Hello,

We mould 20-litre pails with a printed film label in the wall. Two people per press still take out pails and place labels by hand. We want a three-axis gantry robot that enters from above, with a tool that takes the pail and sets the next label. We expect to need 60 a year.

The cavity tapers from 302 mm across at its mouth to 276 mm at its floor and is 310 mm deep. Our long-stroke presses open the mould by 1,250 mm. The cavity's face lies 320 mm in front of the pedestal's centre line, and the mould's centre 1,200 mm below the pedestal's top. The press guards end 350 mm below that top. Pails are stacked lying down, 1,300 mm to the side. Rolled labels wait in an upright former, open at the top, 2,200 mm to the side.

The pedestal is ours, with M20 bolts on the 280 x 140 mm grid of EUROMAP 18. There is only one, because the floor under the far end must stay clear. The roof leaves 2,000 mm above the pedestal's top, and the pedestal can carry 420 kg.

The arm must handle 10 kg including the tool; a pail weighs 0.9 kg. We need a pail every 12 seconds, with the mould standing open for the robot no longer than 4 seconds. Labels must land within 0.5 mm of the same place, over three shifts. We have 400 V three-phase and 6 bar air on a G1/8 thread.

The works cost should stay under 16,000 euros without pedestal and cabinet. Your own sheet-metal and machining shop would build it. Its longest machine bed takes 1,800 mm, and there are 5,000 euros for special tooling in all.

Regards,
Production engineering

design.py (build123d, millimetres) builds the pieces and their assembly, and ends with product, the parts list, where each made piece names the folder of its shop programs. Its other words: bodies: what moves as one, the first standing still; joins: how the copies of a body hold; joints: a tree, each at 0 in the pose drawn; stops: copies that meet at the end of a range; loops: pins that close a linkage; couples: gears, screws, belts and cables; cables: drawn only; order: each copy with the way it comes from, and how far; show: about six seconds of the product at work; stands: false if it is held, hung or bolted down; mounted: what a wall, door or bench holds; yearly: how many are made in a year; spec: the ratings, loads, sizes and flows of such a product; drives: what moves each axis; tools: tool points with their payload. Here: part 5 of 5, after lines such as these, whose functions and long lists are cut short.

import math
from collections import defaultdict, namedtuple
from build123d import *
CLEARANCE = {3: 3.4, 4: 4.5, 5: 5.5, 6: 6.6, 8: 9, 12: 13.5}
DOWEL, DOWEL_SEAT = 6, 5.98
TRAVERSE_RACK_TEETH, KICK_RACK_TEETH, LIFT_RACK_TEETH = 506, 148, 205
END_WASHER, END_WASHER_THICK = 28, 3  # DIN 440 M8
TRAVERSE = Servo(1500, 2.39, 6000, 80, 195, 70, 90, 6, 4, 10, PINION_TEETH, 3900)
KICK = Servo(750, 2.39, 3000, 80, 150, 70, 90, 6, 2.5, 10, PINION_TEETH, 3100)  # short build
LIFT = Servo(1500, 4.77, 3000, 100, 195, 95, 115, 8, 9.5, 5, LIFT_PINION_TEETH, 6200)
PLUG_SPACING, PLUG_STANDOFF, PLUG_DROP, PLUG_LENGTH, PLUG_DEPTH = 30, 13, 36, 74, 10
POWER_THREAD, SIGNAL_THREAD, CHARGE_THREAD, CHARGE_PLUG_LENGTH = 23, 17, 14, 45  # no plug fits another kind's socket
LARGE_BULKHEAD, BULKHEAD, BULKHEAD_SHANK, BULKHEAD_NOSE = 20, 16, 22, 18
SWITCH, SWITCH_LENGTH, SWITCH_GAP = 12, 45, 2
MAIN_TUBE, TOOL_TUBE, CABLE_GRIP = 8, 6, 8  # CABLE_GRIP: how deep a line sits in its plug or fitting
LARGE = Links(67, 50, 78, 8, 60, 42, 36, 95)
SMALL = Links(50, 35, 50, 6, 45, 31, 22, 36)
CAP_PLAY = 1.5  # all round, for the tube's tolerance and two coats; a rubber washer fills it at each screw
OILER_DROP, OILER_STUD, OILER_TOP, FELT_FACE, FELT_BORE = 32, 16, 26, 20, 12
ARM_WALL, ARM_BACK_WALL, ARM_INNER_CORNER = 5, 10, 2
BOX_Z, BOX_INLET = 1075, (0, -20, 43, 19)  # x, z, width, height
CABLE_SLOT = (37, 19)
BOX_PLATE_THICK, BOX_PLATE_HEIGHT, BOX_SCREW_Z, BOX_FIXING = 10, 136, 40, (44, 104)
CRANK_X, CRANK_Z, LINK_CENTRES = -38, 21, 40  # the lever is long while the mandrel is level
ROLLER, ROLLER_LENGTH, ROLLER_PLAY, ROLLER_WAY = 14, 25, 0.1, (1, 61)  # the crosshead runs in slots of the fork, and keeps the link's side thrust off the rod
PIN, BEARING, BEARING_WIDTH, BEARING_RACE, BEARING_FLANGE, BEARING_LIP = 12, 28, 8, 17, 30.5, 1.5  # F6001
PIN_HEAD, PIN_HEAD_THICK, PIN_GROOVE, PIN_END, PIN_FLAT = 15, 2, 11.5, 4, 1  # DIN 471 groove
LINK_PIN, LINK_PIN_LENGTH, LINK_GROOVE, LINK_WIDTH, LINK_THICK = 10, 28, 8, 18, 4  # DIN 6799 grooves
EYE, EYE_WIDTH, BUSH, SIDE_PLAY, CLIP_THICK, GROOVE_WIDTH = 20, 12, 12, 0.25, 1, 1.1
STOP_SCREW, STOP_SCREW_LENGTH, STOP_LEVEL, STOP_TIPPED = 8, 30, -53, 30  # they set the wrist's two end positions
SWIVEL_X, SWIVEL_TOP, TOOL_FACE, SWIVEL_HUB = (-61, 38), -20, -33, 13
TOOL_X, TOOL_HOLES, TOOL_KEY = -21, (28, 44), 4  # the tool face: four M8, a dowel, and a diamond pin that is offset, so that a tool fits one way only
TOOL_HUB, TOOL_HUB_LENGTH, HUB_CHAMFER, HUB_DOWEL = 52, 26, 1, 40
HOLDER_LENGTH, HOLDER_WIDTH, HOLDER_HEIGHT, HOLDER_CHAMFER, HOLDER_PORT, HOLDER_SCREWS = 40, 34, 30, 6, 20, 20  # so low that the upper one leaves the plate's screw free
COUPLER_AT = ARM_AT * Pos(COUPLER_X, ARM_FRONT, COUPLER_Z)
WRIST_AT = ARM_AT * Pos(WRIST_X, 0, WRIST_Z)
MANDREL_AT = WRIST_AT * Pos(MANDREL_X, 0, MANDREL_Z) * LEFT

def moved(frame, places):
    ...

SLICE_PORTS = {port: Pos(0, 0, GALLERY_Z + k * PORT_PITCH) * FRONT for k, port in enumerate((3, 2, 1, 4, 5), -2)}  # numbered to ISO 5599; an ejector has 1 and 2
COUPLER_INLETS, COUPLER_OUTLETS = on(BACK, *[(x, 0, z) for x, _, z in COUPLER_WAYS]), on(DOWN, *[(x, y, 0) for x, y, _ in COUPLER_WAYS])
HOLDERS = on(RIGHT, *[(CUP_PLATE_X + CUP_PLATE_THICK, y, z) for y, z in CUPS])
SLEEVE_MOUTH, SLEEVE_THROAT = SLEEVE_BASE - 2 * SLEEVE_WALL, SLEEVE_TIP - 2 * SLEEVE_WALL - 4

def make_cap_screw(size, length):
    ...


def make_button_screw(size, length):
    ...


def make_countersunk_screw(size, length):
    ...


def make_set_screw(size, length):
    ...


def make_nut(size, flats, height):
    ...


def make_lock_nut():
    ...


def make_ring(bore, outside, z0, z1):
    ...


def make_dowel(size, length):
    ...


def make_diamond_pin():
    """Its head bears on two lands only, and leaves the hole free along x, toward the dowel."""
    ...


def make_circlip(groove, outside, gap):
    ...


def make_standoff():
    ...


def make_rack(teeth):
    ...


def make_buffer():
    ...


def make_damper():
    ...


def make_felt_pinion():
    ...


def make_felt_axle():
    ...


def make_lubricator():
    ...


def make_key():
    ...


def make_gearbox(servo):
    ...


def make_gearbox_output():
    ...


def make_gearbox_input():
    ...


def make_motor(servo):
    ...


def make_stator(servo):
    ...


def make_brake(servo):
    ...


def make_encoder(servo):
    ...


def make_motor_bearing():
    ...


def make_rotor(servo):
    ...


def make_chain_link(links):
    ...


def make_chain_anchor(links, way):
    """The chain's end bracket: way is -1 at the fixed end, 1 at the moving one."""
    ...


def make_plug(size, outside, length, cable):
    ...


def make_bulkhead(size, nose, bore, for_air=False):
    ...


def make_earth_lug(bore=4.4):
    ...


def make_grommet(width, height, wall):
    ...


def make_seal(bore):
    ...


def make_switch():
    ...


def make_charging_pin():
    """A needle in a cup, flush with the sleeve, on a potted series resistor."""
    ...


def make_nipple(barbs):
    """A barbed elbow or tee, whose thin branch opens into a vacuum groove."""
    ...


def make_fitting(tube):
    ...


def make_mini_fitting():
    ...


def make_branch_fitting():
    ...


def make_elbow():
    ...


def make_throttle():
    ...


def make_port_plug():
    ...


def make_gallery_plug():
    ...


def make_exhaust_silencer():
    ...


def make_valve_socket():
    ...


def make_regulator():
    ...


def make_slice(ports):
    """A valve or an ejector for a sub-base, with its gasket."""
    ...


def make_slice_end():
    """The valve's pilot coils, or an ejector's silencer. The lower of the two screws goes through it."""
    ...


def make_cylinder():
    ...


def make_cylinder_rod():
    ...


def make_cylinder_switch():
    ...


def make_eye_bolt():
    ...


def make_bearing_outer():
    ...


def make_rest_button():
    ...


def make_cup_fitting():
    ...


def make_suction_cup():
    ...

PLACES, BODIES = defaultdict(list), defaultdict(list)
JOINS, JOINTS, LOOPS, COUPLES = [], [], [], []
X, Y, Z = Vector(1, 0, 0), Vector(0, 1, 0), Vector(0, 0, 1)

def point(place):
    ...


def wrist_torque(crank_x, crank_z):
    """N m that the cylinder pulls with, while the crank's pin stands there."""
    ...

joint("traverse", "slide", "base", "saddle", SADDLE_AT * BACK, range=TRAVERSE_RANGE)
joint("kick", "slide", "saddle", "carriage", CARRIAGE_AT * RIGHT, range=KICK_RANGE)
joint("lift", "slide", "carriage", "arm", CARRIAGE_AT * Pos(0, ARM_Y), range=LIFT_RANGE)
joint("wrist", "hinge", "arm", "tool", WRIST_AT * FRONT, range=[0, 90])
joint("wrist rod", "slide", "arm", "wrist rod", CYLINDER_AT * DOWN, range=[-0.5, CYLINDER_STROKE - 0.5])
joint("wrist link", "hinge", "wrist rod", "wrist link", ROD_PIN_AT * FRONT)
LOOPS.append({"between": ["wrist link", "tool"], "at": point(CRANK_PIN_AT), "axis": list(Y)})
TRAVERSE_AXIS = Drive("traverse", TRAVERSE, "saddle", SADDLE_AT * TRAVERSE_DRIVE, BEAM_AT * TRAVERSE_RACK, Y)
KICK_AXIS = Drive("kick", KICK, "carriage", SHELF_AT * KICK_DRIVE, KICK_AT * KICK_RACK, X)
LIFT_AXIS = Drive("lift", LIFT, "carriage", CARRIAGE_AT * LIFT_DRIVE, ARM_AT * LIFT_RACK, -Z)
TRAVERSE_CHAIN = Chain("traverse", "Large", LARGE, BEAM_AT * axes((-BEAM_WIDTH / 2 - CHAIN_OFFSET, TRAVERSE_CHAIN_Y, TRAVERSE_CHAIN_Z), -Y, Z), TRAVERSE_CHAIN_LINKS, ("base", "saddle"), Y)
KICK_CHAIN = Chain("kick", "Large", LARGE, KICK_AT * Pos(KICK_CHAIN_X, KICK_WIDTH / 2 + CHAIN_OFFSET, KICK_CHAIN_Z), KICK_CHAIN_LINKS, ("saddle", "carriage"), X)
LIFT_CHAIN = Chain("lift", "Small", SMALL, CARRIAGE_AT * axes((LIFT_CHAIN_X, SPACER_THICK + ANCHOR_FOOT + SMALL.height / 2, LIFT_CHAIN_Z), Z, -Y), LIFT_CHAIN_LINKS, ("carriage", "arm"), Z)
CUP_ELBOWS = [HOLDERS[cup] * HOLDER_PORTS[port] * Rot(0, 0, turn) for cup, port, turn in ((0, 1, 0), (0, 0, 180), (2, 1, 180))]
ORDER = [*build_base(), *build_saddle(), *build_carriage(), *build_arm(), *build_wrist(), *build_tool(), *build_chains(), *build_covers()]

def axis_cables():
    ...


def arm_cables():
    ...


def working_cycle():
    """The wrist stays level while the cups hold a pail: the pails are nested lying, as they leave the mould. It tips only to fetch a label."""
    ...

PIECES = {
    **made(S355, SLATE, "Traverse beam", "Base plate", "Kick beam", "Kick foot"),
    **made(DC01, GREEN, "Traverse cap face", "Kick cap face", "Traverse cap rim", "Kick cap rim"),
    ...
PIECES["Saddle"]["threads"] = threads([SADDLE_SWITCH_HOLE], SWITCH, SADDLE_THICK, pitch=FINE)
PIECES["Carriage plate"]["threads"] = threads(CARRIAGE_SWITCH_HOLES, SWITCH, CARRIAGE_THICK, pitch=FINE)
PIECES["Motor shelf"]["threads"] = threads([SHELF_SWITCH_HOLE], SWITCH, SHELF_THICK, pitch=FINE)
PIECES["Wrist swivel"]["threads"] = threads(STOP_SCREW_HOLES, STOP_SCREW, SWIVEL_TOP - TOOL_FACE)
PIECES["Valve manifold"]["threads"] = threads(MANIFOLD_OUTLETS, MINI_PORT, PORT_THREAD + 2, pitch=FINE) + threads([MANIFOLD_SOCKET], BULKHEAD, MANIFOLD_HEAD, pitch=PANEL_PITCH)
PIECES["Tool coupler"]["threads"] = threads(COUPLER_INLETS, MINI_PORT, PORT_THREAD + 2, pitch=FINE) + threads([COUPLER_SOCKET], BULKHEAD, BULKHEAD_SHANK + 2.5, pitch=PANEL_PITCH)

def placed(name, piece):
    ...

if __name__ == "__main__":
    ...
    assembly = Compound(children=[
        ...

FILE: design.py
        *placed("Traverse motor rotor", make_rotor(TRAVERSE)),  # Traverse motor rotor
        *placed("Traverse motor bearing", make_motor_bearing()),  # Traverse motor bearing
        *placed("Traverse motor encoder", make_encoder(TRAVERSE)),  # Traverse motor encoder
        *placed("Traverse motor brake", make_brake(TRAVERSE)),  # Traverse motor brake
        *placed("Traverse gearbox", make_gearbox(TRAVERSE)),  # Traverse gearbox
        *placed("Traverse gearbox input", make_gearbox_input()),  # Traverse gearbox input
        *placed("Traverse gearbox output", make_gearbox_output()),  # Traverse gearbox output
        *placed("Kick motor", make_motor(KICK)),  # Kick motor
        *placed("Kick motor stator", make_stator(KICK)),  # Kick motor stator
        *placed("Kick motor rotor", make_rotor(KICK)),  # Kick motor rotor
        *placed("Kick motor bearing", make_motor_bearing()),  # Kick motor bearing
        *placed("Kick motor encoder", make_encoder(KICK)),  # Kick motor encoder
        *placed("Kick motor brake", make_brake(KICK)),  # Kick motor brake
        *placed("Kick gearbox", make_gearbox(KICK)),  # Kick gearbox
        *placed("Kick gearbox input", make_gearbox_input()),  # Kick gearbox input
        *placed("Kick gearbox output", make_gearbox_output()),  # Kick gearbox output
        *placed("Lift motor", make_motor(LIFT)),  # Lift motor
        *placed("Lift motor stator", make_stator(LIFT)),  # Lift motor stator
        *placed("Lift motor rotor", make_rotor(LIFT)),  # Lift motor rotor
        *placed("Lift motor bearing", make_motor_bearing()),  # Lift motor bearing
        *placed("Lift motor encoder", make_encoder(LIFT)),  # Lift motor encoder
        *placed("Lift motor brake", make_brake(LIFT)),  # Lift motor brake
        *placed("Lift gearbox", make_gearbox(LIFT)),  # Lift gearbox
        *placed("Lift gearbox input", make_gearbox_input()),  # Lift gearbox input
        *placed("Lift gearbox output", make_gearbox_output()),  # Lift gearbox output
        *placed("Large chain link", make_chain_link(LARGE)),  # Large chain link
        *placed("Large chain fixed end", make_chain_anchor(LARGE, -1)),  # Large chain fixed end
        *placed("Large chain moving end", make_chain_anchor(LARGE, 1)),  # Large chain moving end
        *placed("Small chain link", make_chain_link(SMALL)),  # Small chain link
        *placed("Small chain fixed end", make_chain_anchor(SMALL, -1)),  # Small chain fixed end
        *placed("Small chain moving end", make_chain_anchor(SMALL, 1)),  # Small chain moving end
        *placed("Traverse rack", make_rack(TRAVERSE_RACK_TEETH)),  # Traverse rack
        *placed("Kick rack", make_rack(KICK_RACK_TEETH)),  # Kick rack
        *placed("Lift rack", make_rack(LIFT_RACK_TEETH)),  # Lift rack
        *placed("Cap screw M6x20", make_cap_screw(6, 20)),  # Cap screw M6x20
        *placed("Cap screw M6x25", make_cap_screw(6, 25)),  # Cap screw M6x25
        *placed("Cap screw M6x12", make_cap_screw(6, 12)),  # Cap screw M6x12
        *placed("Cap screw M8x60", make_cap_screw(8, 60)),  # Cap screw M8x60
        *placed("Button screw M5x10", make_button_screw(5, 10)),  # Button screw M5x10
        *placed("Cap screw M5x35", make_cap_screw(5, 35)),  # Cap screw M5x35
        *placed("Cap screw M5x16", make_cap_screw(5, 16)),  # Cap screw M5x16
        *placed("Cap screw M12x35", make_cap_screw(12, 35)),  # Cap screw M12x35
        *placed("Cap screw M6x65", make_cap_screw(6, 65)),  # Cap screw M6x65
        *placed("Cap screw M6x30", make_cap_screw(6, 30)),  # Cap screw M6x30
        *placed("Cap screw M8x25", make_cap_screw(8, 25)),  # Cap screw M8x25
        *placed("Button screw M8x25", make_button_screw(8, 25)),  # Button screw M8x25
        *placed("Cap screw M6x16", make_cap_screw(6, 16)),  # Cap screw M6x16
        *placed("Button screw M8x20", make_button_screw(8, 20)),  # Button screw M8x20
        *placed("Cap screw M5x20", make_cap_screw(5, 20)),  # Cap screw M5x20
        *placed("Cap screw M8x30", make_cap_screw(8, 30)),  # Cap screw M8x30
        *placed("Cap screw M8x20", make_cap_screw(8, 20)),  # Cap screw M8x20
        *placed("Button screw M6x20", make_button_screw(6, 20)),  # Button screw M6x20
        *placed("Cap screw M4x40", make_cap_screw(4, 40)),  # Cap screw M4x40
        *placed("Button screw M5x16", make_button_screw(5, 16)),  # Button screw M5x16
        *placed("Cap screw M3x6", make_cap_screw(3, 6)),  # Cap screw M3x6
        *placed("Set screw M6x8", make_set_screw(6, 8)),  # Set screw M6x8
        *placed("Set screw M8x30", make_set_screw(STOP_SCREW, STOP_SCREW_LENGTH)),  # Set screw M8x30
        *placed("Cap screw M6x130", make_cap_screw(6, 130)),  # Cap screw M6x130
        *placed("Cap screw M8x50", make_cap_screw(8, 50)),  # Cap screw M8x50
        *placed("Cap screw M4x16", make_cap_screw(4, 16)),  # Cap screw M4x16
        *placed("Cap screw M3x35", make_cap_screw(3, 35)),  # Cap screw M3x35
        *placed("Countersunk screw M8x45", make_countersunk_screw(8, 45)),  # Countersunk screw M8x45
        *placed("Cap screw M5x30", make_cap_screw(5, 30)),  # Cap screw M5x30
        *placed("Cap screw M5x25", make_cap_screw(5, 25)),  # Cap screw M5x25
        *placed("Countersunk screw M5x16", make_countersunk_screw(5, 16)),  # Countersunk screw M5x16
        *placed("Countersunk screw M5x35", make_countersunk_screw(5, 35)),  # Countersunk screw M5x35
        *placed("Button screw M4x10", make_button_screw(4, 10)),  # Button screw M4x10
        *placed("Disc seal", make_seal(SLEEVE_MOUTH)),  # Disc seal
        *placed("Nose seal", make_seal(SLEEVE_THROAT)),  # Nose seal
        *placed("Lock nut M5", make_lock_nut()),  # Lock nut M5
        *placed("Axle nut", make_nut(OILER_STUD, 24, 8)),  # Axle nut
        *placed("Earth washer", make_ring(5.3, 10, 0, 1)),  # Earth washer
        *placed("Rod nut", make_nut(10, 16, 5)),  # Rod nut
        *placed("Stop nut", make_nut(STOP_SCREW, 13, 4)),  # Stop nut
        *placed("Switch nut", make_nut(SWITCH, 18, 6)),  # Switch nut
        *placed("Dowel 6x20", make_dowel(DOWEL, 20)),  # Dowel 6x20
        *placed("Dowel 6x30", make_dowel(DOWEL, 30)),  # Dowel 6x30
        *placed("Dowel 6x40", make_dowel(DOWEL, HUB_DOWEL)),  # Dowel 6x40
        *placed("Diamond pin", make_diamond_pin()),  # Diamond pin
        *placed("Charging pin", make_charging_pin()),  # Charging pin
        *placed("Vacuum tee", make_nipple(2)),  # Vacuum tee
        *placed("Vacuum elbow", make_nipple(1)),  # Vacuum elbow
        *placed("Cap washer", make_ring(CLEARANCE[5], 12, 0, CAP_PLAY)),  # Cap washer
        *placed("E-clip", make_circlip(LINK_GROOVE, 16, 7)),  # E-clip
        *placed("Circlip", make_circlip(PIN_GROOVE, 15.4, 3.3)),  # Circlip
        *placed("Key", make_key()),  # Key
        *placed("End washer", make_ring(CLEARANCE[8], END_WASHER, 0, END_WASHER_THICK)),  # End washer
        *placed("Standoff", make_standoff()),  # Standoff
        *placed("Panel nut M20", make_nut(LARGE_BULKHEAD, 24, 4)),  # Panel nut M20
        *placed("Panel nut M16", make_nut(BULKHEAD, 20, 4)),  # Panel nut M16
        *placed("Earth lug", make_earth_lug()),  # Earth lug
        *placed("Temperature sensor", make_earth_lug(3.4)),  # Temperature sensor
        *placed("Arm grommet", make_grommet(*CABLE_SLOT, ARM_WALL)),  # Arm grommet
        *placed("Junction grommet", make_grommet(*BOX_INLET[2:], ARM_WALL + BOX_PLATE_THICK)),  # Junction grommet
        *placed("Buffer", make_buffer()),  # Buffer
        *placed("Damper", make_damper()),  # Damper
        *placed("Felt pinion", make_felt_pinion()),  # Felt pinion
        *placed("Felt pinion axle", make_felt_axle()),  # Felt pinion axle
        *placed("Lubricator", make_lubricator()),  # Lubricator
        *placed("Plug M23", make_plug(POWER_THREAD, 26, PLUG_LENGTH, 10)),  # Plug M23
        *placed("Plug M17", make_plug(SIGNAL_THREAD, 22, PLUG_LENGTH, 7)),  # Plug M17
        *placed("Charging plug", make_plug(CHARGE_THREAD, 17, CHARGE_PLUG_LENGTH, 5)),  # Charging plug
        *placed("Plug M12", make_plug(12, 15, 52, 6)),  # Plug M12
        *placed("Bulkhead M23", make_bulkhead(LARGE_BULKHEAD, POWER_THREAD, 12)),  # Bulkhead M23
        *placed("Bulkhead M17", make_bulkhead(BULKHEAD, SIGNAL_THREAD, 9)),  # Bulkhead M17
        *placed("Bulkhead M12", make_bulkhead(BULKHEAD, 12, 9)),  # Bulkhead M12
        *placed("Charging bulkhead", make_bulkhead(BULKHEAD, CHARGE_THREAD, 9)),  # Charging bulkhead
        *placed("Mandrel socket", make_bulkhead(BULKHEAD, CHARGE_THREAD, 9)),  # Mandrel socket
        *placed("Air bulkhead", make_bulkhead(BULKHEAD, 15, MAIN_TUBE + 0.2, for_air=True)),  # Air bulkhead
        *placed("Mandrel bulkhead", make_bulkhead(BULKHEAD, 13, TOOL_TUBE + 0.2, for_air=True)),  # Mandrel bulkhead
        *placed("Inductive switch", make_switch()),  # Inductive switch
        *placed("Cylinder switch", make_cylinder_switch()),  # Cylinder switch
        *placed("Filter regulator", make_regulator()),  # Filter regulator
        *placed("Wrist valve", make_slice(SLICE_PORTS)),  # Wrist valve
        *placed("Wrist valve coils", make_slice_end()),  # Wrist valve coils
        *placed("Ejector", make_slice((1, 2))),  # Ejector
        *placed("Ejector silencer", make_slice_end()),  # Ejector silencer
        *placed("Valve socket", make_valve_socket()),  # Valve socket
        *placed("Coupler socket", make_bulkhead(BULKHEAD, CHARGE_THREAD, 9)),  # Coupler socket
        *placed("Coupler plug", make_plug(CHARGE_THREAD, 17, CHARGE_PLUG_LENGTH, 5)),  # Coupler plug
        *placed("Gallery plug", make_gallery_plug()),  # Gallery plug
        *placed("Exhaust silencer", make_exhaust_silencer()),  # Exhaust silencer
        *placed("Mini fitting", make_mini_fitting()),  # Mini fitting
        *placed("Branch fitting", make_branch_fitting()),  # Branch fitting
        *placed("Supply fitting", make_fitting(MAIN_TUBE)),  # Supply fitting
        *placed("Push-in fitting", make_fitting(TOOL_TUBE)),  # Push-in fitting
        *placed("Push-in elbow", make_elbow()),  # Push-in elbow
        *placed("Throttle", make_throttle()),  # Throttle
        *placed("Port plug", make_port_plug()),  # Port plug
        *placed("Wrist cylinder", make_cylinder()),  # Wrist cylinder
        *placed("Wrist cylinder rod", make_cylinder_rod()),  # Wrist cylinder rod
        *placed("Eye bolt", make_eye_bolt()),  # Eye bolt
        *placed("Crank bush", make_ring(LINK_PIN, BUSH, -EYE_WIDTH / 2, EYE_WIDTH / 2)),  # Crank bush
        *placed("Wrist bearing", make_bearing_outer()),  # Wrist bearing
        *placed("Wrist bearing inner", make_ring(PIN, BEARING_RACE, BEARING_LIP - BEARING_WIDTH, BEARING_LIP)),  # Wrist bearing inner
        *placed("Guide roller", make_ring(LINK_PIN, ROLLER, 0, ROLLER_LENGTH)),  # Guide roller
        *placed("Rest button", make_rest_button()),  # Rest button
        *placed("Cup fitting", make_cup_fitting()),  # Cup fitting
        *placed("Suction cup", make_suction_cup()),  # Suction cup
    ])

product = {
    "name": "Three-axis linear gantry robot",
    "yearly": 60,
    "pieces": PIECES,
    "bodies": dict(BODIES),
    # Steel screws in metal are set with thread-locker, and the wrist's pins are greased; neither is listed
    "joins": JOINS + [[f"{name} motor rotor-1", f"{name} gearbox input-1", "clamp"] for name in ("Traverse", "Kick", "Lift")],
    # The three slides' ranges are the controller's, read from the absolute encoders; it also keeps the tool off pedestal and platen, and out of a shut mould.
    # Before each end of traverse, kick and lift a switch is passed; an axis that passes it faster than its ramp is stopped. The buffers come last.
    # The racks run open, behind the press's guard fence.
    "joints": JOINTS,
    "stops": [{"joint": "wrist", "at": angle, "between": [f"Set screw M8x30-{k + 1}", f"Rest button-{k + 1}"]} for k, angle in enumerate((0, 90))],
    "loops": LOOPS,
    "couples": sorted(COUPLES, key=lambda couple: "unit" in couple),
    # The wrist's cylinder has no overload: "peak" is its pull with the mandrel level, "rated" with it tipped, both at 6 bar
    # Level, 10 kg at the tool's centre ask 15 N m, and 37 N m of these 45 while the lift speeds up at 15 m/s2.
    # Two throttles set the speed, and the cylinder's own cushions take the swing's 1 J before the stop screws meet. Without current the valve's closed centre locks it.
    "drives": [TRAVERSE_AXIS.rating(), KICK_AXIS.rating(), LIFT_AXIS.rating(),
               {"joint": "wrist", "by": ["Wrist cylinder-1", "Wrist cylinder rod-1"], "rated": wrist_torque(-CRANK_Z, CRANK_X), "peak": wrist_torque(CRANK_X, CRANK_Z), "speed": 120, "brake": False}],
    "tools": [{"on": "Wrist swivel-1", "at": point(WRIST_AT * Pos(TOOL_X, 0, TOOL_FACE)), "payload_kg": 10}],  # with the 8.4 kg tool
    # Supply rails. All come from the cabinet, by the sockets of the connector bracket:
    #   400 V from three servo drives: kick motor 2.6 A (7.8 A peak), traverse and lift motor 4.7 A (14 A peak); orange cables, 4 x 1.5 mm2, 20 A plugs M23
    #   24 V 1.9 A from the safety relay: three brakes, each on its drive's brake output and two more cores of its orange cable
    #   24 V 0.1 A from the safety relay: the wrist valve's two coils, by a core of their own in the grey cable (J1, J2)
    #   5 V 0.15 A from each drive: its motor's absolute encoder, on the drive's feedback input; green cables, plugs M17
    #   24 V 0.1 A from the cabinet's power supply: five inductive switches (black leads; the kick's two share one through a Y-plug, as do the lift's)
    #     and the air's pressure switch (its own socket), on six inputs of the controller
    #   24 V 0.3 A from the same supply: the IO board (J1), with its RS-485 pair; grey cable. The board makes its own 5 V 0.05 A.
    #     Its six transistors switch six valve coils of 1 W, and four inputs read two vacuum switches (J2) and the wrist's two sensors (J3, J4).
    #     A seventh blocks the coil that tips the wrist for as long as the cups' vacuum switch reports a pail.
    #     A measuring input reads the arm's temperature sensor (J5), by which the controller corrects the traverse.
    #   15 kV 0.5 mA from the charger: the mandrel's 18 charging pins, 28 uA each; a black lead to the tool coupler, and one with two plugs across the wrist
    # The stop button is on the pendant. Its safety relay has the drives brake at their peak torque (stop category 1), then takes the torque off and lets all three
    # brakes close; at once it cuts the charger and the wrist valve, which centres and locks the cylinder. The vacuum stays. Air under 5 bar trips the same stop. There is no fan.
    # Breakers are in the cabinet. Earth: a screw of its own on the beam, a lead from the beam to the arm, and the motor cables' earth cores for saddle and carriage.
    # Air: the filter-regulator feeds the manifold through its soft-start valve. Two tubes go from its valve to the wrist, and one from each ejector to the tool coupler;
    # from there one goes to the cups, and two by a Y fitting to the mandrel's grooves.
    "cables": axis_cables() + arm_cables(),
    "order": ORDER,
    "show": working_cycle(),
    "stands": False,
    "mounted": ["Base plate-1"],
    "spec": {
        "grams": 374000,
        "volts": 400,
        "watts": TRAVERSE.watts + KICK.watts + LIFT.watts,
        "mates": [["Base plate-1", "M20"], ["Filter regulator-1", "G1/8"]],
        "loads": [{"on": "Tool web-1", "newtons": 250, "way": list(-Z), "at": point(MANDREL_AT * Pos(0, 0, 19))}],  # the payload at the tool's centre, lifted at 15 m/s2
        # Through the last cup's holder and the coupler's two airways: their 0.8 bar are vacuum
        "flows": [{"of": "air", "bar": 0.8, "bore": 3, "in": point(start), "out": point(end)} for start, end in [
            moved(WRIST_AT, [CUP_ELBOWS[2], HOLDERS[2] * Pos(0, 0, HOLDER_LENGTH + 9)]), *zip(moved(COUPLER_AT, COUPLER_INLETS), moved(COUPLER_AT, COUPLER_OUTLETS))]],
    },
}
